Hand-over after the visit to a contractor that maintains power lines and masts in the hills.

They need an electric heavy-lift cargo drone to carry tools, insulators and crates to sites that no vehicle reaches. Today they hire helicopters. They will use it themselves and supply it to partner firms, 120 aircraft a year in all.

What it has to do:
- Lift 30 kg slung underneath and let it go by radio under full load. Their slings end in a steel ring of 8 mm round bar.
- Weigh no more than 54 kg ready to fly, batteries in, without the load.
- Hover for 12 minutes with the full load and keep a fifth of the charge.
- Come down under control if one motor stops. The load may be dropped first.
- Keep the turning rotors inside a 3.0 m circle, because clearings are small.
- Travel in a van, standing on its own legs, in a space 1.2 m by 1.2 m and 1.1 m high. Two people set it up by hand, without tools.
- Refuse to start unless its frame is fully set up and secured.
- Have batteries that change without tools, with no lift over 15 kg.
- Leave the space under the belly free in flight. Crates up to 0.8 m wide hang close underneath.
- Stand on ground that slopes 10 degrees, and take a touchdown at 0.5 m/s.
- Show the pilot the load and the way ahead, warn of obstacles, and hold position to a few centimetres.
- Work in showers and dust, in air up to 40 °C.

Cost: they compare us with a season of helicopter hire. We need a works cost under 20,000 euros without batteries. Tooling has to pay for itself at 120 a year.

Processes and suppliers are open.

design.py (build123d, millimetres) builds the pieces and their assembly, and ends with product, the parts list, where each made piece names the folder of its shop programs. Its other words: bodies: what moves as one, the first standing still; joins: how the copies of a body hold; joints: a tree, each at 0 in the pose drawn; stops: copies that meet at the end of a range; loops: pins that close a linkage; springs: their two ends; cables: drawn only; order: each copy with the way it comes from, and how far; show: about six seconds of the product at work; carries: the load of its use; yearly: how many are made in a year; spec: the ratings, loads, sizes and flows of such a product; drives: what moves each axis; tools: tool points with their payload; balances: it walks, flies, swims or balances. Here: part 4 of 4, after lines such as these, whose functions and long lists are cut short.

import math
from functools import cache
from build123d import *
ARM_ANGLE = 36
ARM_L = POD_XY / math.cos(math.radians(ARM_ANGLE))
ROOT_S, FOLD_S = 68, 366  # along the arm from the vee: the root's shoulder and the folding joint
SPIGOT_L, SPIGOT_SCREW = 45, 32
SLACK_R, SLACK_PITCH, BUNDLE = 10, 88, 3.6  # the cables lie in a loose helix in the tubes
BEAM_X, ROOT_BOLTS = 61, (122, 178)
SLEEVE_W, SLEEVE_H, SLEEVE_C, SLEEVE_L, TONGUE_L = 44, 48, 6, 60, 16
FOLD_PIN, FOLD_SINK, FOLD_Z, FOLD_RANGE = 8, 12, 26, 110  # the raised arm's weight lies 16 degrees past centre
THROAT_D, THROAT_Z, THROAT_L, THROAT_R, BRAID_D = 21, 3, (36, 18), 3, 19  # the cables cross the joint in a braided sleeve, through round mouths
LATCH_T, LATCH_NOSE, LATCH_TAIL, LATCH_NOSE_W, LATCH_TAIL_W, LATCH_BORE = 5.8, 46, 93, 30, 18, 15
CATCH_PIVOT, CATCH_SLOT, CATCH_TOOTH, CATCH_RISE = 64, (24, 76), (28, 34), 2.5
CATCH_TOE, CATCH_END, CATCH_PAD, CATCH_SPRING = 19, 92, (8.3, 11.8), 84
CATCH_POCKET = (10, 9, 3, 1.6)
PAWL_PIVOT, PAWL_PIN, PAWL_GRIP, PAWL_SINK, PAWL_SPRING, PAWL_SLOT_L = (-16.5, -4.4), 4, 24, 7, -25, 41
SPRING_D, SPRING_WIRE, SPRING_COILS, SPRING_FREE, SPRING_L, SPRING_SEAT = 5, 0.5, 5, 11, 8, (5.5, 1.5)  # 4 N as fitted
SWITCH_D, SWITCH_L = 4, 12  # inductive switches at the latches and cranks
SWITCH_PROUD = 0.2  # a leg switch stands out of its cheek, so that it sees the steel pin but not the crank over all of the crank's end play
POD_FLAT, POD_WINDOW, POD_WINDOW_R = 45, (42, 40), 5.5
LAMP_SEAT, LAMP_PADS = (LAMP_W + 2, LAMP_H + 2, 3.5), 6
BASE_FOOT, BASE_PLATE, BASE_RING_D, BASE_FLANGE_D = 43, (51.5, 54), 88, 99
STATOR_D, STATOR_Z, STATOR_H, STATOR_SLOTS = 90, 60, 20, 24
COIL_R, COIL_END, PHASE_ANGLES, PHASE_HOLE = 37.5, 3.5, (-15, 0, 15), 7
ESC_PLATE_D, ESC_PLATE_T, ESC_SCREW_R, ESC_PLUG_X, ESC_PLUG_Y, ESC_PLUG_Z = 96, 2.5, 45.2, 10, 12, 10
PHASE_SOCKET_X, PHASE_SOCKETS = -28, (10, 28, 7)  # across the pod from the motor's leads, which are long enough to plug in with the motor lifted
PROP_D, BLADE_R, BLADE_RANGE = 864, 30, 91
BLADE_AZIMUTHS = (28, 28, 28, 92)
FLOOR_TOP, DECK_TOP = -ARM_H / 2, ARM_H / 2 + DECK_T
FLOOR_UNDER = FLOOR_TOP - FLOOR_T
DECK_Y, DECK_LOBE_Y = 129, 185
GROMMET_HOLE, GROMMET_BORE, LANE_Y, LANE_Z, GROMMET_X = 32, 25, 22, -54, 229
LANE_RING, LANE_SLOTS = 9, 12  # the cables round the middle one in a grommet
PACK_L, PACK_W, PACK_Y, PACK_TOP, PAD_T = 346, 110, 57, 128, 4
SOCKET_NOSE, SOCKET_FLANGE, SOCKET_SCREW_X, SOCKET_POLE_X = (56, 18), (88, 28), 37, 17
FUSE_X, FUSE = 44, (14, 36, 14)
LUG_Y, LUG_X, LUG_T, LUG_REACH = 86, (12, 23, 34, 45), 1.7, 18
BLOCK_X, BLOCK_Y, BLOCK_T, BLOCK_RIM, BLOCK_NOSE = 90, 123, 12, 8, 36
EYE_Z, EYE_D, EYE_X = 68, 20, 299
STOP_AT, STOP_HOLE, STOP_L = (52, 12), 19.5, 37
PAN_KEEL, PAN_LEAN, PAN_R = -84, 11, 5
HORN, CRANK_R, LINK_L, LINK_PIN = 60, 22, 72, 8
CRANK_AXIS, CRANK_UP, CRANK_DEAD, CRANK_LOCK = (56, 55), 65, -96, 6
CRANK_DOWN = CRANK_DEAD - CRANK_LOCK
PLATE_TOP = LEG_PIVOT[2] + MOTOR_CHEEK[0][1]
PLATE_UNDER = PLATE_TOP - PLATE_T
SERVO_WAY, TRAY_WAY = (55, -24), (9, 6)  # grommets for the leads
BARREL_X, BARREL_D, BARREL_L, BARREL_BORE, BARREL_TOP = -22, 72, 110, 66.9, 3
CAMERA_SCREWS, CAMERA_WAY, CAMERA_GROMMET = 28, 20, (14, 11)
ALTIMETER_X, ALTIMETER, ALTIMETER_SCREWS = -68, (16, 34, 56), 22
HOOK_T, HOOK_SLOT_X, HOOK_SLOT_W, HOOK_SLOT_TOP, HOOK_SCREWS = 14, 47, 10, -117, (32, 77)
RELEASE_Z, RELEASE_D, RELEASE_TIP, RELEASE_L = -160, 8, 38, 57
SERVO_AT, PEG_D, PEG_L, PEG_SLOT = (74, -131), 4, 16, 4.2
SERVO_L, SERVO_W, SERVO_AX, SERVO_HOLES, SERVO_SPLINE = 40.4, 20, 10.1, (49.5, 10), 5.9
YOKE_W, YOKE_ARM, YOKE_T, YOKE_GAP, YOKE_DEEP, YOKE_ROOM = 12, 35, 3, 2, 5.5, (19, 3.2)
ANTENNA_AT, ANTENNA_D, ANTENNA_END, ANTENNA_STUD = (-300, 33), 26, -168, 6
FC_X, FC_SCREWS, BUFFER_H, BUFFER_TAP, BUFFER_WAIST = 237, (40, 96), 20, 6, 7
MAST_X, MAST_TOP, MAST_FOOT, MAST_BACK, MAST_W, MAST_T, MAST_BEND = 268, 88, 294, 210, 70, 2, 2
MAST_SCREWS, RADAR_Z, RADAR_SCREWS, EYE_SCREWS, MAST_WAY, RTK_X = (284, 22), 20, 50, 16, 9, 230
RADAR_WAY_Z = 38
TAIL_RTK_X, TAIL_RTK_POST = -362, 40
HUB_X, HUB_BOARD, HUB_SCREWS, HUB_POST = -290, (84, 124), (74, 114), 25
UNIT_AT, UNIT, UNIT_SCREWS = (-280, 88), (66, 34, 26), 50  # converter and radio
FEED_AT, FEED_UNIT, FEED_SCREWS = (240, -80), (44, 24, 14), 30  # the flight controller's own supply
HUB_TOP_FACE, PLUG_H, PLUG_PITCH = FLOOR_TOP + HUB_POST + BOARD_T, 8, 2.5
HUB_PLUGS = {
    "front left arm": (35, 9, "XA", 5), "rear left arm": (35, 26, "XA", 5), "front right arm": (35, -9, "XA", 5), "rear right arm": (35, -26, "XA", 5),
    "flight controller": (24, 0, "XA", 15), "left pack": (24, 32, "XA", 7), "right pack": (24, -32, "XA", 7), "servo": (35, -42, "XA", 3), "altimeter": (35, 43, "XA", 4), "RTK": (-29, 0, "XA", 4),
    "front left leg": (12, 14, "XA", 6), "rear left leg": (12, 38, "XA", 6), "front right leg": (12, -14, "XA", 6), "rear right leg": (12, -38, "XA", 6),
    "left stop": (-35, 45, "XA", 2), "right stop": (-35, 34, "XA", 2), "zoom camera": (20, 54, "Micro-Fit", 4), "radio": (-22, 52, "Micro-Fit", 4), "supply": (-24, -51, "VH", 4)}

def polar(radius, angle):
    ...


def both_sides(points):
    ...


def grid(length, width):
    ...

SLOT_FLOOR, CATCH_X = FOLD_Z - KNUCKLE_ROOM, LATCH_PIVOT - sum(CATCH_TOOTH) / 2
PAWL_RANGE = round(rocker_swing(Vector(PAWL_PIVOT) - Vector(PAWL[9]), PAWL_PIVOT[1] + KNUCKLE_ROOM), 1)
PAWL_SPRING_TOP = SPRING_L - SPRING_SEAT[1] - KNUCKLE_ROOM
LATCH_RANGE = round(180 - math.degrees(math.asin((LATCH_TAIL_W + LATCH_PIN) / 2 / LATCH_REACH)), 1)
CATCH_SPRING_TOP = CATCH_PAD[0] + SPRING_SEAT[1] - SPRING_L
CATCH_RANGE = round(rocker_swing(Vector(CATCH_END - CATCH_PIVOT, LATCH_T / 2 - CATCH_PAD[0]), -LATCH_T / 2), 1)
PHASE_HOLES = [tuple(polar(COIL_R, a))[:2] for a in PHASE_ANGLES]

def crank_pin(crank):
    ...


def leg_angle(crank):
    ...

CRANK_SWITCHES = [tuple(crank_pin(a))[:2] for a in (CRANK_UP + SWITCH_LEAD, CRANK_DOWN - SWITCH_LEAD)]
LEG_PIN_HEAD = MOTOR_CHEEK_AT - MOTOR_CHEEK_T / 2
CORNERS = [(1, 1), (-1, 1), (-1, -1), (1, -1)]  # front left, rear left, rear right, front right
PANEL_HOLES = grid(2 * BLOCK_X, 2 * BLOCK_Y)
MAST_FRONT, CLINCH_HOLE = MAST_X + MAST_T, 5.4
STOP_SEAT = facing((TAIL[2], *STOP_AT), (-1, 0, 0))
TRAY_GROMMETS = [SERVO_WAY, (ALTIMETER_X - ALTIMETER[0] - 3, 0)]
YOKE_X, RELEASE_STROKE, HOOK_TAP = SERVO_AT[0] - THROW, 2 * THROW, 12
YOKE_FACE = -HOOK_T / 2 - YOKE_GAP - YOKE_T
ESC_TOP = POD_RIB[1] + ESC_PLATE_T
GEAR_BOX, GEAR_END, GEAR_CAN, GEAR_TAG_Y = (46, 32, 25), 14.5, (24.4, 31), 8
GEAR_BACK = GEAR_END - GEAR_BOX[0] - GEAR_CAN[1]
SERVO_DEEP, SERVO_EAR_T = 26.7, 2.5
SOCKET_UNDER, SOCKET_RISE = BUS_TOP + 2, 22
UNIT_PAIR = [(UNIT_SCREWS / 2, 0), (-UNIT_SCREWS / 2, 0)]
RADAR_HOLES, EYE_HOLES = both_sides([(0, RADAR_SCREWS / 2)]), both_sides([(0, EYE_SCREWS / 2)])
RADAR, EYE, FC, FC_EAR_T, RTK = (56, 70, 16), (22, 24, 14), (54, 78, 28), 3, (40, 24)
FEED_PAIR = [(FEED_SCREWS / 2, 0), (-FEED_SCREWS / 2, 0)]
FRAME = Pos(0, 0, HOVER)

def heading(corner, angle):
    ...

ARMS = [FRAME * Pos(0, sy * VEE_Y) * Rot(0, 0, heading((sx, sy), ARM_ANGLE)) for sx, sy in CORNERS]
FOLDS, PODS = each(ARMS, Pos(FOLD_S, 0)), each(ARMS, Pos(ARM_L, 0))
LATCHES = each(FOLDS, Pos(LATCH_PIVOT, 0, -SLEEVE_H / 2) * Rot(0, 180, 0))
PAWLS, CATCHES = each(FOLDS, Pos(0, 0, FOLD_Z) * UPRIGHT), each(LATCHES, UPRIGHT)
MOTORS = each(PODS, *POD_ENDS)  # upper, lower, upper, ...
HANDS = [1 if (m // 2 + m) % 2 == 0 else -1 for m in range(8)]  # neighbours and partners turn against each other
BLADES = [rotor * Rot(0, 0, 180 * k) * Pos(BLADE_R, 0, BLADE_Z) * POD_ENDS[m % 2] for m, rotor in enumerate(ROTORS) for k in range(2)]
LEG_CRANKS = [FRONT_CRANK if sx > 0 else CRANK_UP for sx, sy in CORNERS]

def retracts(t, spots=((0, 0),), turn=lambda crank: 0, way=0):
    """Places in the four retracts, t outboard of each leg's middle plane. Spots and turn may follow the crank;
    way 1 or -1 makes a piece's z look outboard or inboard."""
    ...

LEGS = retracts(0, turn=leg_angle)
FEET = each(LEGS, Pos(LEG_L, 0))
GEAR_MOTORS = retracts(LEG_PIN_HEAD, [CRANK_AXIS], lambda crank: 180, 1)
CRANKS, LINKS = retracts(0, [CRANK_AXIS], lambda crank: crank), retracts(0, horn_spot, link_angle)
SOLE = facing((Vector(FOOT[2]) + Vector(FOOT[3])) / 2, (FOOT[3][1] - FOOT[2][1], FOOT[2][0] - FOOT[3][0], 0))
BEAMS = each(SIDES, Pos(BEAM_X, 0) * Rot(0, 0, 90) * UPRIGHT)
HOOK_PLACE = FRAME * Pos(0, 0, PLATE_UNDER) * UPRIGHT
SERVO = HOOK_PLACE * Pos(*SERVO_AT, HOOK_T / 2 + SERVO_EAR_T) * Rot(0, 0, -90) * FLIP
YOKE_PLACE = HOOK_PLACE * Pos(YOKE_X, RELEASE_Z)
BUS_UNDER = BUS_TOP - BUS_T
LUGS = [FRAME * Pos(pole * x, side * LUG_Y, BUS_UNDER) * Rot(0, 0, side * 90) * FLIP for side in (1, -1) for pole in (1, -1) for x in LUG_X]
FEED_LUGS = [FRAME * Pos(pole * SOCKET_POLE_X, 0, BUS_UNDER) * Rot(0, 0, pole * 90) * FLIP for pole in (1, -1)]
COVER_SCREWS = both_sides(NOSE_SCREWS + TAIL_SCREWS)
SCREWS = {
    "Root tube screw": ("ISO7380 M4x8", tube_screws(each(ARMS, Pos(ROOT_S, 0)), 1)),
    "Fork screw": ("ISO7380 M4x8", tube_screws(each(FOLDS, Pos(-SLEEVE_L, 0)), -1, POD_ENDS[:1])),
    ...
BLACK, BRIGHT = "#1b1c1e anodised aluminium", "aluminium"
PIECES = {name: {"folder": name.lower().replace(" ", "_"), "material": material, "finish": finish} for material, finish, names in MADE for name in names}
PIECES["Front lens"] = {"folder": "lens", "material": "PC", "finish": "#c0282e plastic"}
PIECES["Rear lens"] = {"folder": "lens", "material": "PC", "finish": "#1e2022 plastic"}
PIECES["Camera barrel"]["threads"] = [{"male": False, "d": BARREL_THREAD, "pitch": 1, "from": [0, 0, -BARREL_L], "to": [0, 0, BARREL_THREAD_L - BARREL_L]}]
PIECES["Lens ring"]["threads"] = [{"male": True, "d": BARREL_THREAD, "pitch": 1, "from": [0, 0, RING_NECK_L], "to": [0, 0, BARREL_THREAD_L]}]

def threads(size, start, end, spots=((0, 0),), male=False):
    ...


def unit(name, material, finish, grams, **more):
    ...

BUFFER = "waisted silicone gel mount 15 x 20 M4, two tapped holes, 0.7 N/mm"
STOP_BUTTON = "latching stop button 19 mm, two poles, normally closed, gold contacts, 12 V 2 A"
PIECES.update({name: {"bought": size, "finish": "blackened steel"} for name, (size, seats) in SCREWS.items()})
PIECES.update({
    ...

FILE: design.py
    "Floor grommet": unit("rubber grommet 32 x 25, panel 2.5", "rubber", "black rubber", 4, flexible=True),
    "Breather vent": unit("self-adhesive breather vent 19 x 0.3, water-repellent mesh 12 across, 160 rayl, IP54", "PET", "black plastic", 0.1),
    "Camera grommet": unit("rubber grommet 14 x 11, panel 4", "rubber", "black rubber", 1, flexible=True),
    "Tray grommet": unit("rubber grommet 9 x 6, panel 4", "rubber", "black rubber", 0.5, flexible=True),
    "Buffer foot": unit(BUFFER, "zinc steel", "zinc steel", 2.3, threads=threads(4, 0, BUFFER_TAP)),
    "Buffer rubber": unit(BUFFER, "silicone", "black rubber", 1.3, flexible=True),
    "Buffer head": unit(BUFFER, "zinc steel", "zinc steel", 2.3, threads=threads(4, BUFFER_H, BUFFER_H - BUFFER_TAP)),
    "Board standoff": unit("hexagon standoff M3 x 25, tapped both ends", "brass", "nickel", 4.5, threads=threads(3, 0, 8) + threads(3, HUB_POST, HUB_POST - 8)),
    "RTK standoff": unit("hexagon standoff M4 x 40, tapped both ends", "brass", "nickel", 12, threads=threads(4, 0, 10) + threads(4, TAIL_RTK_POST, TAIL_RTK_POST - 10)),
    "Flight controller": unit("flight controller 5 V 3 W, two supply inputs, three IMUs, barometer, eight PWM outputs, CAN", "aluminium", BLACK, 140),
    "Converter": unit("DC converter 60 V to 12 V 15 A, fused input", "aluminium", BRIGHT, 110, threads=threads(4, 0, 8, UNIT_PAIR)),
    "Power module": unit("power module, DC converter 60 V to 5.3 V 3 A", "aluminium", BLACK, 30, threads=threads(4, 0, 8, FEED_PAIR)),
    "Radio": unit("data and video radio 2.4 GHz, 12 V 6 W, serial port and two Ethernet ports", "aluminium", BLACK, 90, threads=threads(4, 0, 8, UNIT_PAIR)),
    "Radar": unit("obstacle radar 77 GHz, 5 V 2 W", "PC", "black plastic", 70, threads=threads(3, 0, 8, RADAR_HOLES)),
    "Pilot camera": unit("pilot camera 5 V 1 W, Ethernet", "PC", "black plastic", 15, threads=threads(3, 0, 8, EYE_HOLES)),
    "Zoom camera": unit("block zoom camera 12 V 4 W, Ethernet", "aluminium", BLACK, 250, threads=threads(4, 0, 8, grid(CAMERA_SCREWS, CAMERA_SCREWS))),
    "Altimeter": unit("laser altimeter 5 V 1 W", "PC", "black plastic", 40, threads=threads(4, 0, 8, both_sides([(0, ALTIMETER_SCREWS / 2)]))),
    "RTK antenna": unit("RTK receiver with antenna 5 V 1 W, M4 stud", "PC", "black plastic", 40, threads=threads(4, 0, -7, male=True)),
    "Link antenna": unit("antenna 2.4 GHz, M6 stud", "PC", "black plastic", 45, threads=threads(ANTENNA_STUD, 0, 11, male=True)),
    "Stop button": unit(STOP_BUTTON, "stainless steel", "black plastic", 22, threads=threads(19, 0, -16, male=True)),
    "Stop button nut": unit("panel nut M19 x 1", "brass", "nickel", 3, threads=threads(19, 0, 3)),
    "Nose window": unit("glass window 20 x 2", "glass", "clear", 1.6),
    "Barrel window": unit("glass window 56 x 2", "glass", "clear", 12)})

# ---------------------------------------------------------------- bodies, joins and joints

CORNER_NAMES = ["front left", "rear left", "rear right", "front right"]
ROTOR_NAMES = [f"{corner} {level} rotor" for corner in CORNER_NAMES for level in ("upper", "lower")]
X, Y, Z = Vector(1, 0, 0), Vector(0, 1, 0), Vector(0, 0, 1)


def spot(place, x=0, y=0, z=0):
    return [round(v, 3) for v in (place * Pos(x, y, z)).position]


def along(place, way=Z):
    return [round(v, 6) for v in (place * Pos(way)).position - place.position]


def nth(name, k=0):
    return f"{name}-{k + 1}"


def share(k, counts):
    """The copies that belong to arm, rotor or leg k, from how many of each piece it has."""
    return [nth(name, k * count + i) for name, count in counts.items() for i in range(count)]


def blades_of(m):
    return share(HANDS[:m].count(HANDS[m]), {"Blade CCW" if HANDS[m] > 0 else "Blade CW": 2})


def hinge(name, on, place, way=Z, **more):
    return {"name": name, "type": "hinge", "on": on, "moves": name, "at": spot(place), "axis": along(place, way), **more}


def joined(how, k, first, second, count=1):
    return [[copy, nth(second, k), how] for copy in share(k, {first: count})]


# Each rotor's turn that lays its hub across the arm, and each blade's swing from there to lie back along the arm
CROSSWISE = [hand * (90 + heading(CORNERS[m // 2], ARM_ANGLE) - BLADE_AZIMUTHS[m // 2]) % 180 for m, hand in enumerate(HANDS)]
STOWED = {}
BODIES, JOINS, JOINTS, STOPS, LOOPS, DRIVES, SPRINGS = {"frame": ["Floor plate-1"]}, [], [], [], [], [], []
for k, corner in enumerate(CORNER_NAMES):
    arm, latch, catch, pawl, crank, link, leg = [f"{corner} {body}" for body in ("arm", "latch", "catch", "pawl", "crank", "link", "leg")]
    lens = ["Front lens-1", "Rear lens-1", "Rear lens-2", "Front lens-2"][k]
    BODIES[arm] = [lens] + share(k, {
        "Hinge tongue": 1, "Hinge bush": 2, "Latch stud": 1, "Key dowel": 2, "Tongue screw": 2, "Outer arm": 1, "Knuckle fairing": 1, "Socket tube screw": 2, "Pod socket": 1, "Pod screw": 4, "Pod": 1, "Lamp board": 1,
        "Lamp screw": 2, "Speed controller": 2, "Controller screw": 4, "Motor base": 2, "Base screw": 8, "Stator core": 2, "Stator winding": 2, "Bearing outer ring": 4})
    BODIES[latch], BODIES[catch], BODIES[pawl] = share(k, {"Latch": 1, "Catch pin": 1}), [nth("Safety catch", k)], [nth("Arm pawl", k)]
    BODIES[link] = share(k, {"Link": 1, "Link cushion": 1})
    BODIES[crank] = share(k, {"Crank": 1, "Crank pin": 1, "Gear motor shaft": 1})
    BODIES[leg] = share(k, {"Leg": 1, "Leg bush": 2, "Link pin": 1, "Link clip": 1, "Foot": 1, "Foot screw": 2, "Sole": 1})
    JOINS += [[nth("Inner arm", k), nth("Arm root", k // 2), "glue"], [lens, nth("Pod", k), "glue"]]
    for first, second in (("Hinge fork", "Inner arm"), ("Hinge tongue", "Outer arm"), ("Pod socket", "Outer arm"), ("Knuckle fairing", "Outer arm"), ("Latch switch", "Hinge fork"), ("Sole", "Foot")):
        JOINS += joined("glue", k, first, second)
    for first, second, count in (("Hinge pin", "Hinge fork", 1), ("Pawl pin", "Hinge fork", 1), ("Catch pin", "Latch", 1), ("Key dowel", "Hinge tongue", 2), ("Hinge bush", "Hinge tongue", 2),
                                 ("Leg bush", "Leg", 2), ("Stop pin", "Motor cheek", 2), ("Crank pin", "Crank", 1), ("Link cushion", "Link", 1)):
        JOINS += joined("press", k, first, second, count)
    JOINS += [[copy, cheek, "press"] for copy, cheek in zip(share(k, {"Crank bush": 2}), share(k, {"Motor cheek": 1, "Plain cheek": 1}))]
    JOINS += joined("glue", k, "Leg switch", "Motor cheek", 2) + joined("snap", k, "Leg clip", "Leg pin") + joined("snap", k, "Link clip", "Link pin")
    crosswise = {ROTOR_NAMES[m]: CROSSWISE[m] for m in (2 * k, 2 * k + 1)}
    pose, pivot = LEG_CRANKS[k], retracts(0)[k]
    swing = [round(end - pose, 2) for end in (CRANK_DOWN, CRANK_UP)]
    # The latch holds the arm out and the safety catch locks the latch; raised, the arm lies on its heel under the pawl. Its blades are laid back before it is raised
    JOINTS += [
        hinge(arm, "frame", FOLDS[k] * Pos(0, 0, FOLD_Z), -Y, range=[0, FOLD_RANGE], after={catch: CATCH_RANGE, latch: 90, pawl: PAWL_RANGE, **crosswise}, holds_by=share(k, {"Latch stud": 1, "Latch": 1})),
        hinge(latch, "frame", LATCHES[k], range=[0, LATCH_RANGE], after={catch: CATCH_RANGE}, holds_by=share(k, {"Safety catch": 1, "Hinge fork": 1})),
        hinge(catch, latch, CATCHES[k] * Pos(CATCH_PIVOT, LATCH_T / 2), -Z, range=[0, CATCH_RANGE]),
        hinge(pawl, "frame", PAWLS[k] * Pos(*PAWL_PIVOT), range=[0, PAWL_RANGE]),
        hinge(crank, "frame", pivot * Pos(CRANK_AXIS), range=swing),
        hinge(link, crank, pivot * Pos(crank_pin(pose))),
        hinge(leg, "frame", pivot, range=[round(leg_angle(end) - leg_angle(pose), 2) for end in (CRANK_DEAD, CRANK_UP)])]
    LOOPS.append({"between": [link, leg], "at": spot(LEGS[k], HORN), "axis": along(pivot)})
    STOPS += [{"joint": arm, "at": angle, "between": share(k, {"Hinge tongue": 1, "Hinge fork": 1})} for angle in (0, FOLD_RANGE)]
    STOPS += [{"joint": latch, "at": angle, "between": share(k, {"Latch": 1, "Latch stud": 1})} for angle in (0, LATCH_RANGE)]
    STOPS += [{"joint": catch, "at": angle, "between": share(k, {"Safety catch": 1, "Latch": 1})} for angle in (0, CATCH_RANGE)]
    STOPS += [{"joint": pawl, "at": angle, "between": share(k, {"Arm pawl": 1, "Hinge fork": 1})} for angle in (0, PAWL_RANGE)]
    SPRINGS += [{"copy": nth("Catch spring", k), "from": [latch, spot(CATCHES[k], CATCH_SPRING, CATCH_SPRING_TOP)], "to": [catch, spot(CATCHES[k], CATCH_SPRING, CATCH_SPRING_TOP + SPRING_L)]},
                {"copy": nth("Pawl spring", k), "from": ["frame", spot(PAWLS[k], PAWL_SPRING, PAWL_SPRING_TOP - SPRING_L)], "to": [pawl, spot(PAWLS[k], PAWL_SPRING, PAWL_SPRING_TOP)]}]
    STOPS += [{"joint": crank, "at": angle, "between": [nth("Crank", k), pin]} for angle, pin in zip(swing[::-1], share(k, {"Stop pin": 2}))]
    DRIVES.append({"joint": crank, "by": share(k, {"Gear motor": 1, "Gear motor shaft": 1}), "rated": 1.5, "peak": 2.5, "speed": 36})

for m, rotor in enumerate(ROTOR_NAMES):
    BODIES[rotor] = share(m, {"Rotor shaft": 1, "Bell": 1, "Magnet ring": 1, "Bearing inner ring": 2, "Shaft shim": 1, "Shaft circlip": 1, "Propeller hub": 1, "Hub cap": 1, "Hub screw": 4, "Blade washer": 4, "Blade spring": 2, "Blade bolt": 2})
    JOINS += joined("glue", m, "Stator core", "Motor base") + joined("glue", m, "Magnet ring", "Bell") + joined("press", m, "Bell", "Rotor shaft") + joined("snap", m, "Shaft circlip", "Rotor shaft")
    JOINS += joined("glue", m, "Bearing outer ring", "Motor base", 2) + joined("press", m, "Bearing inner ring", "Rotor shaft", 2)
    JOINTS.append(hinge(rotor, f"{CORNER_NAMES[m // 2]} arm", PODS[m // 2], HANDS[m] * Z))
    DRIVES.append({"joint": rotor, "by": share(m, {"Stator core": 1, "Magnet ring": 1}), "rated": 6, "peak": 12, "speed": 24000})
    for b, copy in enumerate(blades_of(m)):
        name = f"{rotor} blade {b + 1}"
        BODIES[name] = [copy]
        STOWED[name] = (heading(CORNERS[m // 2], ARM_ANGLE) - BLADE_AZIMUTHS[m // 2] - HANDS[m] * CROSSWISE[m] + 180 * b) % 360 - 180
        JOINTS.append(hinge(name, rotor, BLADES[2 * m + b], range=[-BLADE_RANGE, BLADE_RANGE], holds_by=[nth("Blade washer", 4 * m + 2 * b + 1), copy]))  # its spin pulls it straight
        STOPS += [{"joint": name, "at": angle, "between": [copy, nth("Propeller hub", m)]} for angle in (-BLADE_RANGE, BLADE_RANGE)]

# With 30 kg on it, dry, the pin takes 270 N to draw (ring 0.6, bushes 0.1): 2.4 N m at the crank, of the servo's 6
RELEASE_SWING = -180
BODIES["release crank"] = ["Servo spline-1", "Servo disc-1", "Disc screw-1", "Yoke screw-1"]
BODIES["release pin"] = ["Release pin-1", "Release peg-1", "Release yoke-1"]
JOINTS += [hinge("release crank", "frame", SERVO, range=[RELEASE_SWING, 0]),
           {"name": "release pin", "type": "slide", "on": "frame", "moves": "release pin", "at": spot(HOOK_PLACE, YOKE_X, RELEASE_Z), "axis": [1, 0, 0], "range": [0, RELEASE_STROKE]}]
STOPS += [{"joint": "release pin", "at": end, "between": ["Release yoke-1", "Hook frame-1"]} for end in (0, RELEASE_STROKE)]
LOOPS.append({"between": ["release pin", "release crank"], "type": "slot", "at": spot(YOKE_PLACE, 0, SERVO_AT[1] - RELEASE_Z, YOKE_FACE + YOKE_T / 2), "axis": along(SERVO), "along": [0, 0, 1]})
DRIVES.append({"joint": "release crank", "by": ["Servo-1", "Servo spline-1"], "rated": 2, "peak": 6, "speed": 350})

PANELS = ["Left panel-1", "Right panel-1"]
BLOCKS = share(0, {"Shoulder block": 2, "Panel block": 2})
INSERT_HOSTS = ["Nose rim-1"] * 4 + ["Tail rim-1"] * 4 + BLOCKS * 2
JOINS += [[nth("Insert", i), host, "press"] for i, host in enumerate(INSERT_HOSTS)]  # knurled, and melted in with a hot tip
JOINS += [[copy, panel, "glue"] for copy, panel in zip(BLOCKS, PANELS * 2)]
JOINS += [[f"{cover} rim-1", f"{cover}-1", "glue"] for cover in ("Nose", "Tail", "Front pan", "Rear pan")]
JOINS += [[f"{cover} bulkhead-1", f"{cover}{piece}-1", "glue"] for cover in ("Nose", "Tail") for piece in ("", " rim")]
JOINS += [[copy, "Floor plate-1", "glue"] for copy in share(0, {"Pack pad": 4, "Bay divider": 1, "Nose gasket": 1, "Tail gasket": 1, "Breather vent": 2})]
JOINS += joined("press", 0, "Clinch nut", "Sensor mast", 2) + joined("press", 0, "Release peg", "Release pin") + joined("press", 0, "Release peg", "Release yoke") + joined("press", 0, "Release bush", "Hook frame", 3)
JOINS += joined("glue", 0, "Nose window", "Nose") + joined("glue", 0, "Barrel window", "Lens ring")
# The floor's grommets and the camera's are filled with silicone after wiring; it isn't drawn
JOINS += joined("snap", 0, "Floor grommet", "Floor plate", 3) + joined("snap", 0, "Camera grommet", "Payload plate") + joined("snap", 0, "Tray grommet", "Payload plate", 2)
JOINS += [j for k in range(2) for j in joined("snap", k, "Beam grommet", "Cross beam", 2)]


# ---------------------------------------------------------------- order of assembly

def put(copies, way=None, travel=30, place=FRAME):
    step = {"put": [copies] if isinstance(copies, str) else copies}
    return {**step, "from": along(place, way), "travel": travel} if way is not None else step


def group(name, steps):
    return {"group": name, "steps": steps}


def screw_in(name, k=0, sets=1, reach=15):
    """The screws of arm, rotor or leg k: one step for each direction."""
    size, seats = SCREWS[name]
    count, steps = len(seats) // sets, {}
    for i in range(k * count, (k + 1) * count):
        steps.setdefault(tuple(along(seats[i])), []).append(nth(name, i))
    return [put(copies, Vector(way), int(size.split("x")[1]) + reach) for way, copies in steps.items()]


def motor_steps(m):
    def on(name, way, travel=30):
        return put(nth(name, m), way, travel, MOTORS[m])

    def bearing(i, way, travel):
        """Pushed onto the shaft by its inner ring."""
        return put(share(2 * m + i, {"Bearing outer ring": 1, "Bearing inner ring": 1}), way, travel, MOTORS[m])

    washers = share(m, {"Blade washer": 4})
    return [
        group(f"rotor {m + 1}", [on("Rotor shaft", None), bearing(1, -Z, 40), on("Bell", Z, 50), on("Magnet ring", -Z, 40)]),
        group(f"motor {m + 1}", [on("Motor base", None), put(share(m, {"Stator core": 1, "Stator winding": 1}), Z, 30, MOTORS[m]),
                                 put(f"@rotor {m + 1}", Z, 45, MOTORS[m]), bearing(0, -Z, 20), on("Shaft shim", -Z, 15), on("Shaft circlip", -Z, 15)]),
        group(f"propeller {m + 1}", [on("Propeller hub", None), put(washers[::2], Z, 20, MOTORS[m]), put(blades_of(m), Z, 30, MOTORS[m]), put(washers[1::2], Z, 20, MOTORS[m]),
                                     put(share(m, {"Blade spring": 2}), Z, 20, MOTORS[m]), on("Hub cap", Z), put(share(m, {"Blade bolt": 2}), Z, 40, MOTORS[m])])]

def arm_steps(k):
    def on(name, way, travel=60):
        return put(nth(name, k), way, travel, ARMS[k])

    ends = list(zip((2 * k, 2 * k + 1), (Z, -Z)))
    return [
        *motor_steps(2 * k), *motor_steps(2 * k + 1),
        group(f"latch {k + 1}", [on("Latch", None), on("Catch spring", -Z, 15), on("Safety catch", -Z, 20), on("Catch pin", Y, 25)]),
        group(f"inner arm {k + 1}", [on("Inner arm", None), on("Hinge fork", X), *screw_in("Fork screw", k, 4), on("Latch switch", -Z, 25), on("Pawl spring", Z, 20), on("Arm pawl", Z, 25), on("Pawl pin", Y, 40)]),
        group(f"outer arm {k + 1}", [
            on("Pod", None), on("Lamp board", X), *screw_in("Lamp screw", k, 4), put(BODIES[f"{CORNER_NAMES[k]} arm"][0], X, 30, ARMS[k]),
            on("Pod socket", -X), *screw_in("Pod screw", k, 4), on("Outer arm", -X), *screw_in("Socket tube screw", k, 4), on("Hinge tongue", -X), *screw_in("Tongue screw", k, 4),
            put(share(k, {"Key dowel": 2}), -X, 20, ARMS[k]), on("Knuckle fairing", Z, 20),
            *[put(copy, way, 30, ARMS[k]) for copy, way in zip(share(k, {"Hinge bush": 2}), (Y, -Y))],
            *[step for m, way in ends for step in (put(nth("Speed controller", m), way, 60), *screw_in("Controller screw", m, 8), put(f"@motor {m + 1}", way))], *screw_in("Base screw", k, 4)]),
        put(f"@inner arm {k + 1}", X, 60, ARMS[k]), *screw_in("Root tube screw", k, 4), put(f"@outer arm {k + 1}", X, 60, ARMS[k]), on("Hinge pin", -Y),
        put(f"@latch {k + 1}", -Z, 20, ARMS[k]), on("Latch eccentric", -Z, 25), *screw_in("Latch screw", k, 4), on("Latch stud", -Z, 30)]


def retract_steps(k):
    outboard, bushes = retracts(0, way=1)[k], share(k, {"Crank bush": 2})

    def on(name, way, travel=30, place=outboard):
        return put(nth(name, k), way, travel, place)

    return [
        group(f"link {k + 1}", [on("Link", None), on("Link cushion", Z)]),
        group(f"leg {k + 1}", [on("Leg", None), *[put(copy, way, 20, LEGS[k]) for copy, way in zip(share(k, {"Leg bush": 2}), (Z, -Z))], on("Foot", X, 40, LEGS[k]), *screw_in("Foot screw", k, 4),
                               on("Sole", -Z, 20, FEET[k] * SOLE), put(f"@link {k + 1}", Y, 50, LEGS[k]), on("Link pin", Z, 40), on("Link clip", Y, 20, retracts(0, way=-1)[k]), on("Crank", Y, 40, CRANKS[k]), on("Crank pin", Z, 40)]),
        group(f"cheek {k + 1}", [on("Plain cheek", None), put(bushes[1], -Z, 20, outboard)]),
        group(f"retract {k + 1}", [
            on("Motor cheek", None), put(share(k, {"Stop pin": 2, "Leg switch": 2}), Z, 30, outboard), put(share(k, {"Gear motor": 1, "Gear motor shaft": 1}), -Z, 30, outboard), *screw_in("Gear motor screw", k, 4),
            put(bushes[0], Z, 20, outboard), on("Leg pin", -Z, 80), put(f"@leg {k + 1}", Z, 70, outboard), on("Knee block", Z), put(f"@cheek {k + 1}", Z, 30, outboard), *screw_in("Knee screw", k, 4), on("Leg clip", Y, 20)]),
        put(f"@retract {k + 1}", -Z, 120), *screw_in("Beam screw", k, 4)]


def inserts(*hosts):
    """Heat-set from below, and in the panel blocks from above too."""
    own = [i for i, copy in enumerate(INSERT_HOSTS) if copy in hosts]
    sides = (([i for i in own if i < len(COVER_SCREWS + PANEL_HOLES)], -Z), ([i for i in own if i >= len(COVER_SCREWS + PANEL_HOLES)], Z))
    return [put([nth("Insert", i) for i in numbers], way) for numbers, way in sides if numbers]


def panel_steps(k):
    """A side panel comes down over the arms, and its blocks then slide in under the deck."""
    inward = (DECK_Y - BLOCK_Y + BLOCK_T / 2 + 1) * (Y, -Y)[k]
    return [group(f"panel {k + 1}", [put(PANELS[k]), put(BLOCKS[k::2], -inward.normalized()), *inserts(*BLOCKS[k::2])]), {"put": [f"@panel {k + 1}"], "path": [list(inward), [0, 0, 220]]}]


ORDER = [
    put("Floor plate-1"), put(share(0, {"Floor grommet": 3, "Pack pad": 4, "Breather vent": 2}), Z), put(share(0, {"Pack socket": 2}), -Z, 40), *screw_in("Socket screw"), put(share(0, {"Fuse holder": 2}), -Z), *screw_in("Fuse screw"),
    put(share(0, {"Guide pin": 4, "Bay divider": 1}), Z), *screw_in("Guide screw"),
    put(share(0, {"Busbar": 2}), -Z), *screw_in("Pole screw"), put(share(0, {"Cable lug": len(LUGS + FEED_LUGS)}), -Z), *screw_in("Lug screw"),
    put(share(0, {"Deck post": 4}), Z), put("Deck plate-1", Z), put(share(0, {"Lock post": 4}), Z), *screw_in("Post screw")]
for k, way in enumerate((Y, -Y)):
    ORDER += [
        put(nth("Arm root", k), way, 130),
        group(f"beam {k + 1}", [put(nth("Cross beam", k)), put(share(k, {"Beam grommet": 2}), Z, 20, BEAMS[k])]), put(f"@beam {k + 1}", -Z, 130)]
ORDER += [
    *screw_in("Frame bolt"),
    *[step for k in range(4) for step in retract_steps(k)], *screw_in("Cheek screw", reach=150),
    put("Bay cover-1", Y, 220), put("Bay cover-2", -Y, 220), *screw_in("Bay screw"),
    *[put(share(k, {"Buffer foot": 1, "Buffer rubber": 1, "Buffer head": 1}), Z) for k in range(4)], *screw_in("Buffer screw"), put("Flight controller-1", Z), *screw_in("Flight controller screw"),
    group("mast", [put("Sensor mast-1"), put(share(0, {"Clinch nut": 2}), Z), put(["Radar-1", "Pilot camera-1"], X), *screw_in("Sensor screw"), put("RTK antenna-1", Z), put("RTK nut-1", -Z)]),
    put("@mast", Z, 130), put(["Converter-1", "Radio-1", "Power module-1", "RTK standoff-1", *share(0, {"Board standoff": 4})], Z), *screw_in("Unit screw"), *screw_in("Standoff screw"), put("RTK antenna-2", Z),
    *[step for k in range(4) for step in arm_steps(k)], *panel_steps(0), *panel_steps(1), *screw_in("Panel screw", reach=110),
    *[group(f"{end} pan", [put(f"{end} pan-1"), put(f"{end} pan rim-1", Z)]) for end in ("Front", "Rear")],
    put("@Front pan", X, 260), put("@Rear pan", -X, 360), put(share(0, {"Link antenna": 2}), -Z, 90), put(share(0, {"Antenna nut": 2}), Z), put("Hub board-1", Z), *screw_in("Board screw"),
    put(["Nose gasket-1", "Tail gasket-1"], Z, 160),
    group("nose", [put("Nose-1"), put("Nose bulkhead-1", -X), put("Nose rim-1", -Z), *inserts("Nose rim-1"), put("Nose window-1", X)]), put("@nose", Z, 200),
    group("tail", [put("Tail-1"), put("Stop button-1", -X, 50), put("Stop button nut-1", X, 40), put("Tail bulkhead-1", X), put("Tail rim-1", -Z), *inserts("Tail rim-1")]),
    put("@tail", Z, 200), *screw_in("Pan screw", reach=60),
    group("hook", [put("Hook frame-1"), put("Release bush-2", -X, 40), put("Release bush-1", -X), put("Release bush-3", X), put(["Servo-1", "Servo spline-1"], -Y, 40), *screw_in("Servo screw"),
                   put("Servo disc-1", Y), *screw_in("Disc screw"), put("Release yoke-1", Y), put("Release pin-1", X, 70), put("Release peg-1", Y), put("Yoke screw-1", Y)]),
    group("barrel", [put("Lens ring-1"), put("Barrel window-1", Z)]),
    group("payload", [put("Payload plate-1"), put(share(0, {"Tray grommet": 2, "Camera grommet": 1}), Z), put("Camera barrel-1", -Z), put("Zoom camera-1", -Z, 130), *screw_in("Barrel screw"), put("@barrel", -Z, 40),
                      put("Altimeter-1", -Z), *screw_in("Altimeter screw"), put("@hook", -Z), *screw_in("Hook screw")]), put("@payload", -Z, 80), *screw_in("Plate screw")]
for m in range(8):
    ORDER += [put(f"@propeller {m + 1}", Z, 30, MOTORS[m]), *screw_in("Hub screw", m, 8)]
for k in range(2):
    ORDER += [group(f"lid {k + 1}", [put(nth("Pack strap", k)), put(share(k, {"Lid post": 4}), Z), put(nth("Pack lid", k), Z), put(nth("Handle", k), Z), *screw_in("Handle screw", k, 2)]),
              group(f"pack {k + 1}", [put(nth("Battery pack", k)), put(f"@lid {k + 1}", Z), *screw_in("Lid screw", k, 2)]), put(f"@pack {k + 1}", Z, 220)]
ORDER += [put(share(0, {"Lock washer": 4}), Z), put(share(0, {"Lock screw": 4}), Z, 50)]


# ---------------------------------------------------------------- wiring

def via(x, y, z, way, place=FRAME, body="frame"):
    return [body, spot(place, x, y, z), along(place, Vector(way).normalized())]


def cable(d, colour, *through):
    return {"d": d, "finish": f"{colour} rubber", "through": list(through)}


def backward(points):
    return [[body, point, [-v for v in way]] for body, point, way in points[::-1]]


def hub_plug(name, pin=0):
    x, y = HUB_PLUGS[name][:2]
    return via(HUB_X + x, y + pin * PLUG_PITCH, HUB_TOP_FACE + PLUG_H, Z)


def ring_slot(slot):
    return (0, 0) if slot is None else tuple(polar(LANE_RING, 360 / LANE_SLOTS * slot))[:2]


def lane(side, slot, reach):
    """A cable's own place in the grommets of one side: down through the floor, then forward through the beams."""
    a, b = ring_slot(slot)
    y = side * (LANE_Y + b)
    down = [via(-GROMMET_X + a, y, z, -Z) for z in (HUB_TOP_FACE + PLUG_H, FLOOR_UNDER - 3)]
    return (down + [via(x, y, LANE_Z + a, X) for x in (30 - GROMMET_X, -BEAM_X + 5, BEAM_X, FC_X - 40)])[:reach]


def into_nose(slot):
    a, b = ring_slot(slot)
    return via(FC_X - a, LANE_Y + b, FLOOR_UNDER, Z)


def to_tray(side, slot, y):
    """Down through the rear pan's slot, so that the bay covers come off without it."""
    return [*lane(side, slot, 3), via(-108, side * y, PAN_KEEL, (1, 0, -1))]


def to_arm(sx, sy, slot):
    """Through the rear beam, and up into the arm root."""
    return [*lane(sy, slot, 4), via(sx * 2 + 3 * (slot % 2), sy * 90, -62, sy * Y), via(sx * 6 + 3 * (slot % 2), sy * 165, FLOOR_UNDER, (sx * 0.3, sy, 0.8))]


def in_arm(k, y, z):
    """Out through root, tube and folding joint to the pod. The helices give 60 mm of slack; the fold takes 51 from the lowest lead."""
    def helix(start, quarters, body):
        def point(q):
            swell = math.sin(math.pi / 2 * max(0, min(1, q / 2.5, (quarters - q) / 2.5))) ** 2
            return Vector(start + SLACK_PITCH * q / 4, y, THROAT_Z + z) + Plane.YZ.from_local_coords(polar(SLACK_R * swell, 90 * q))

        return [via(*point(q), point(q + 0.01) - point(q - 0.01), ARMS[k], body) for q in range(quarters + 1)]

    arm = f"{CORNER_NAMES[k]} arm"
    return [via(ROOT_S, y, THROAT_Z + z, X, ARMS[k]), *helix(ROOT_S + SPIGOT_L, 6, "frame"), *across_fold(k, y, z, 0, 0),
            *helix(FOLD_S + TONGUE_L + SPIGOT_L, 12, arm), via(ARM_L - POD_FLAT, y, THROAT_Z + z, X, ARMS[k], arm)]


def across_fold(k, y, z, inboard, outboard):
    return [via(-THROAT_R - inboard, y, THROAT_Z + z, X, FOLDS[k]), via(THROAT_R + outboard, y, THROAT_Z + z, X, FOLDS[k], f"{CORNER_NAMES[k]} arm")]


# Rails and loads
#   52 V: two packs (400 A peak each, own protection) -> sockets -> busbars -> an 8 AWG pair to each of the 8 speed controllers (38 A in hover, 95 A at full thrust) -> three phases to its stator (130 A peak)
#   5.3 V: busbars -> rear 5 A fuse -> power module (3 A) -> flight controller, first input; radar, pilot camera and front RTK hang on its current-limited outlets
#   12 V: busbars -> front 5 A fuse -> converter (15 A) -> hub board: four DRV8871, which limit the leg motors to 1.5 A each; own fuses for release servo (3 A), radio, zoom camera and switches; 10.5 A at most
#   5 V: step-down on the hub board (3 A) -> flight controller, second input; behind a fuse, altimeter and rear RTK
#   12 V in each pod: the upper speed controller's lamp output -> lamp board (0.2 A)
#   Throttle: flight controller -> hub board -> a PWM lead of its own to each speed controller
#   CAN, 250 kbit/s, terminated in flight controller and hub board: packs, altimeter, RTK and the hub's processor; a TVS array guards each of its five sockets; no motor depends on it
#   Switches -> hub processor: one at each safety catch, without which the motors don't arm; two at each crank, which stop its motor and report up or locked down
#   Video: an Ethernet lead from each camera to the radio
#   Stop button: each of its two poles opens the loop that one pack's own protection sends through it; both packs then stay off, and every drive with them. One broken loop leaves the other pack on.
#   While the rotors turn, the pilot stops them by radio; the button makes the aircraft safe to handle
CABLES = []
POWER_LOOP = [(-26, 23, Y), (-7, 42, X), (ESC_PLUG_X, 42, X), (ESC_PLUG_X + 18.5, 23.5, -Y), (ESC_PLUG_X, 5, -X)]  # long enough to plug a controller in above the pod
SIGNAL_LOOP = [(0, 12, 2, (1, 0.5, 0)), (18, 24, 3, Y), (7, 35, 9, -X), (-4, 24, 16, -Y), (-4, ESC_PLUG_Y, 17, -Y)]
PHASE_Z = ESC_TOP + PHASE_SOCKETS[2] / 2
for k, (sx, sy) in enumerate(CORNERS):
    corner, pod, arm = CORNER_NAMES[k], PODS[k], f"{CORNER_NAMES[k]} arm"
    for pole, colour in ((1, "red"), (-1, "black")):
        for x, level in zip(LUG_X[2:] if pole == sx else LUG_X[:2], (1, -1)):
            side = -pole * sy
            CABLES.append(cable(6, colour, via(pole * x, sy * (LUG_Y + LUG_REACH), BUS_UNDER - 3.6, sy * Y), via(sx * (x - 8) if pole == sx else sx * (12 - x / 2), sy * 156, FLOOR_UNDER + 3 * level, (0 if pole == sx else sx, sy * 2, 1.2)),
                                *in_arm(k, side * BUNDLE, level * BUNDLE), *[via(u, side * v, level * ESC_PLUG_Z, (way.X, side * way.Y, 0), pod, arm) for u, v, way in POWER_LOOP]))
    CABLES.append(cable(BRAID_D, "black", *across_fold(k, 0, 0, THROAT_L[0], TONGUE_L + SPIGOT_L)))  # the braided sleeve
    for level, motor in zip((1, -1), MOTORS[2 * k:2 * k + 2]):
        CABLES.append(cable(2.5, "grey", hub_plug(f"{corner} arm", level), *to_arm(sx, sy, 1.3 + sx + level / 3), *in_arm(k, 2 * level * BUNDLE, 0), *[via(*point, motor, arm) for point in SIGNAL_LOOP]))
        CABLES += [cable(5, "black", *[via(x, y, z, -Z, motor, arm) for z in (STATOR_Z - COIL_END, BASE_PLATE[1] + 1)], *[via(u, y, PHASE_Z, -X, motor, arm) for u in (x - 17, PHASE_SOCKET_X)]) for x, y in PHASE_HOLES]
    switch_top = CATCH_POCKET[2] + SWITCH_L - SLEEVE_H / 2
    CABLES.append(cable(2, "black", hub_plug(f"{corner} arm"), *to_arm(sx, sy, 2.3 + sx), via(ROOT_S, 0, -8, X, ARMS[k]), via(CATCH_X - 40, 0, -8, X, FOLDS[k]), via(CATCH_X - 8, 0, switch_top + 8, X, FOLDS[k]), via(CATCH_X, 0, switch_top, -Z, FOLDS[k])))
    for pin, colour, (s, up) in zip((1, -1), ("red", "black"), CRANK_SWITCHES):
        CABLES.append(cable(1.6, colour, via(4 + pin, -ESC_PLUG_Y, 17, -Y, pod, arm), via(18, -30 + pin, 17, X, pod, arm), via(33, -14, 9 + pin, Y, pod, arm), via(POD_FLAT, pin * LAMP_PADS / 2, 0, X, pod, arm)))
        to_motor, to_switch = [lane(sy, slot + sx + pin / 4, reach if sx > 0 else 2) for slot, reach in ((6, 6), (7, 5))]
        CABLES.append(cable(1.6, colour, hub_plug(f"{corner} leg", pin / 2), *to_motor, via(GEAR_BACK - 24, pin * GEAR_TAG_Y, -32, Z, GEAR_MOTORS[k]), via(GEAR_BACK - 8, pin * GEAR_TAG_Y, -GEAR_BOX[2] / 2, X, GEAR_MOTORS[k])))
        CABLES.append(cable(2, "black", hub_plug(f"{corner} leg", 2 * pin), *to_switch, *[via(0, 0, t, Z, retracts(LEG_PIN_HEAD, [(s, up)], way=1)[k]) for t in (-GEAR_BOX[2] - 3, SWITCH_PROUD)]))

for side, hand in ((1, "left"), (-1, "right")):
    CABLES.append(cable(3, "grey", hub_plug(f"{hand} pack"), *lane(side, 4.1, 4), via(-20, side * 40, -58, (1, side, 0)), via(0, side * PACK_Y, SOCKET_UNDER, Z)))
    # A service loop lets the tail be lifted off and laid aside
    CABLES.append(cable(2.5, "red", via(STOP_SEAT.position.X + STOP_L, STOP_AT[0] + side * 3, STOP_AT[1], X), via(-300, 56 + side * 2, 38, X), via(-266, 32, 46 + side * 2, -Y), via(-296, 12, 46 + side * 2, -X), *backward([hub_plug(f"{hand} stop")])))
FEED_Z, FUSE_Z = BUS_UNDER - 3.6, FLOOR_UNDER - 10
CABLES += [cable(d, "red", via(SOCKET_POLE_X + way, LUG_REACH, FEED_Z, Y), via(way * (FUSE_X - 12), 33, FEED_Z, way * X), via(way * FUSE_X, FUSE[1] / 2, FUSE_Z, -Y)) for way, d in ((1, 3), (-1, 2))]
FEEDS = {way: {1: [via(way * FUSE_X, -FUSE[1] / 2, FUSE_Z, -Y), via(way * (FUSE_X - 12), -34, FEED_Z, -way * X)], -1: [via(-SOCKET_POLE_X - way, -LUG_REACH, FEED_Z, -Y)]} for way in (1, -1)}
FC_TOP, UNDER_FC = FLOOR_TOP + BUFFER_H + FC[2], FLOOR_TOP + BUFFER_H / 2
for pole, colour, slot in ((1, "red", None), (-1, "black", 9.3)):
    CABLES += [
        cable(3, colour, *FEEDS[1][pole], via(pole * SOCKET_POLE_X - 16, -LUG_REACH - 16, LANE_Z + 2, -X), *backward(lane(-1, slot, 4)[1:]),
              via(-GROMMET_X + 2, -52, 2, -Y), via(UNIT_AT[0] + UNIT[0] / 2, -UNIT_AT[1] - pole * 5, FLOOR_TOP + 14, -X)),
        cable(3, colour, via(UNIT_AT[0] - UNIT[0] / 2, -UNIT_AT[1] + pole * 3, FLOOR_TOP + 13, -X), via(-332, -80 + pole * 3, 12, Z), *backward([hub_plug("supply", pole * 1.6)])),
        cable(2, colour, *FEEDS[-1][pole], via(2, -38 + pole, LANE_Z - 4, X), lane(-1, 10 + pole / 4, 5)[-1], lane(1, 10 + pole / 4, 6)[-1], into_nose(10 + pole / 4),
              *[via(FC_X - 4 + pole, y, UNDER_FC, -Y) for y in (0, FEED_AT[1] + FEED_UNIT[1] / 2)])]
RADIO_PORTS = [[via(-222, 68 + 6 * i, 6, Y), via(UNIT_AT[0] + UNIT[0] / 2, UNIT_AT[1] + 8 * i, FLOOR_TOP + 13, -X)] for i in range(2)]
CABLES += [
    cable(6, "grey", hub_plug("flight controller"), *lane(1, None, 6), into_nose(None), via(FC_X, LANE_Y, FLOOR_TOP + BUFFER_H, Z)),
    cable(3, "red", via(*FEED_AT, FLOOR_TOP + FEED_UNIT[2], Z), via(FEED_AT[0], -FC[1] / 2, FC_TOP - 10, Y)),
    cable(3, "black", via(FC_X + 12, 0, FC_TOP, Z), via(MAST_FRONT, 0, RADAR_WAY_Z, X)),
    cable(3, "black", via(FC_X, -9, FC_TOP, Z), *[via(x, -2.4, EYE_Z, X) for x in (MAST_X - 4, MAST_FRONT)]),
    cable(4, "blue", *[via(x, 1.8, EYE_Z, -X) for x in (MAST_FRONT, MAST_X - 4)], via(FC_X, 40, 56, Y), via(FC_X, 72, 16, -Z), via(FC_X, 50, FLOOR_TOP + 14, -Y), *backward([*lane(1, 3.1, 6)[1:], into_nose(3.1)]), *RADIO_PORTS[0]),
    cable(4, "blue", *[via(BARREL_X + 2.2, 0, z, Z) for z in (PLATE_UNDER - BARREL_TOP, PLATE_TOP + 5)], via(-62, 28, -108, (-1, 0.4, 0.2)), *backward(to_tray(1, 10, 47)[1:]), *RADIO_PORTS[1]),
    cable(3, "black", via(RTK_X, -26, FC_TOP, Z), via(RTK_X, -48, MAST_TOP - 10, Z), via(RTK_X, -RTK[0] / 2, MAST_TOP + 10, Y)),
    cable(3, "black", via(TAIL_RTK_X + RTK[0] / 2, 0, FLOOR_TOP + TAIL_RTK_POST + 12, X), *backward([hub_plug("RTK")])),
    cable(3, "grey", via(UNIT_AT[0] - UNIT[0] / 2, UNIT_AT[1], FLOOR_TOP + 13, -X), via(-332, 80, 12, Z), *backward([hub_plug("radio")])),
    *[cable(2.5, "black", via(x, UNIT_AT[1] - UNIT[1] / 2, -4, -Y), via(ANTENNA_AT[0], y + 14, -4, -Y), via(ANTENNA_AT[0], y, FLOOR_UNDER + 11, -Z)) for x, y in ((ANTENNA_AT[0], ANTENNA_AT[1]), (UNIT_AT[0], -ANTENNA_AT[1]))],
    cable(3, "black", hub_plug("zoom camera"), *to_tray(1, 11, 41), via(-64, 22, -111, (1, -0.4, -0.2)), *[via(BARREL_X - 2.4, 0, z, -Z) for z in (PLATE_TOP + 5, PLATE_UNDER - BARREL_TOP)]),
    cable(3, "black", hub_plug("altimeter"), *to_tray(-1, 11, 41), *[via(*TRAY_GROMMETS[1], z, -Z) for z in (PLATE_TOP + 4, PLATE_UNDER - 3)], via(ALTIMETER_X - ALTIMETER[0] / 2, 0, PLATE_UNDER - 15, X)),
    cable(3, "black", hub_plug("servo"), *to_tray(-1, 10.2, 47), via(-40, -30, -112, X), *[via(*SERVO_WAY, z, -Z) for z in (PLATE_TOP + 4, PLATE_UNDER - 3)],
          *[via(x, y, 5 - SERVO_DEEP, way, SERVO) for x, y, way in ((SERVO_AX, SERVO_W, X), (SERVO_AX + 10, SERVO_W / 2, -Y), (SERVO_AX, 0, -X))])]



def rotors(turns, stopped=False):
    return {rotor: 360 * turns + stopped * angle for rotor, angle in zip(ROTOR_NAMES, CROSSWISE)}


def cranks(angle=None):
    return {f"{corner} crank": 0 if angle is None else round(angle - pose, 2) for corner, pose in zip(CORNER_NAMES, LEG_CRANKS)}


def all_four(joint, value):
    return {f"{corner} {joint}": value for corner in CORNER_NAMES}


SHOW = [
    {"move": {**rotors(4), **cranks(CRANK_UP), "release crank": RELEASE_SWING}, "seconds": 1.2, "steady": True},
    {"move": {**rotors(9, stopped=True), **cranks(CRANK_DOWN), "release crank": 0}, "seconds": 1.6, "steady": True},
    {"move": {**all_four("catch", CATCH_RANGE), **all_four("pawl", PAWL_RANGE)}, "seconds": 0.2},
    {"move": {**STOWED, **all_four("latch", 90)}, "seconds": 0.6},
    {"move": all_four("arm", FOLD_RANGE), "seconds": 1},
    *[{"move": all_four("pawl", angle), "seconds": 0.2} for angle in (0, PAWL_RANGE)],
    {"move": all_four("arm", 0), "seconds": 0.8},
    {"move": {**dict.fromkeys(STOWED, 0), **all_four("latch", 0)}, "seconds": 0.5},
    {"move": {**all_four("catch", 0), **all_four("pawl", 0)}, "seconds": 0.2},
    {"move": {**rotors(13), **cranks()}, "seconds": 1.1, "steady": True}]

product = {
    "name": "Heavy-lift X8 cargo drone",
    "yearly": 120,
    "balances": True,
    "pieces": PIECES,
    "bodies": BODIES,
    "joins": JOINS,
    "joints": JOINTS,
    "stops": STOPS,
    "loops": LOOPS,
    "springs": SPRINGS,
    "drives": DRIVES,
    "tools": [{"on": "Release pin-1", "at": spot(HOOK_PLACE, HOOK_SLOT_X, RELEASE_Z), "payload_kg": 30}],
    "carries": [{"on": ["Release pin-1"], "newtons": 300}],
    "cables": CABLES,
    "order": ORDER,
    "show": SHOW,
    "spec": {"grams": 54000, "volts": 52, "work": [{"drive": "release crank", "by": "motor", "out": "release pin", "travel": RELEASE_STROKE, "newtons": 270, "rated": 6000}]},
}
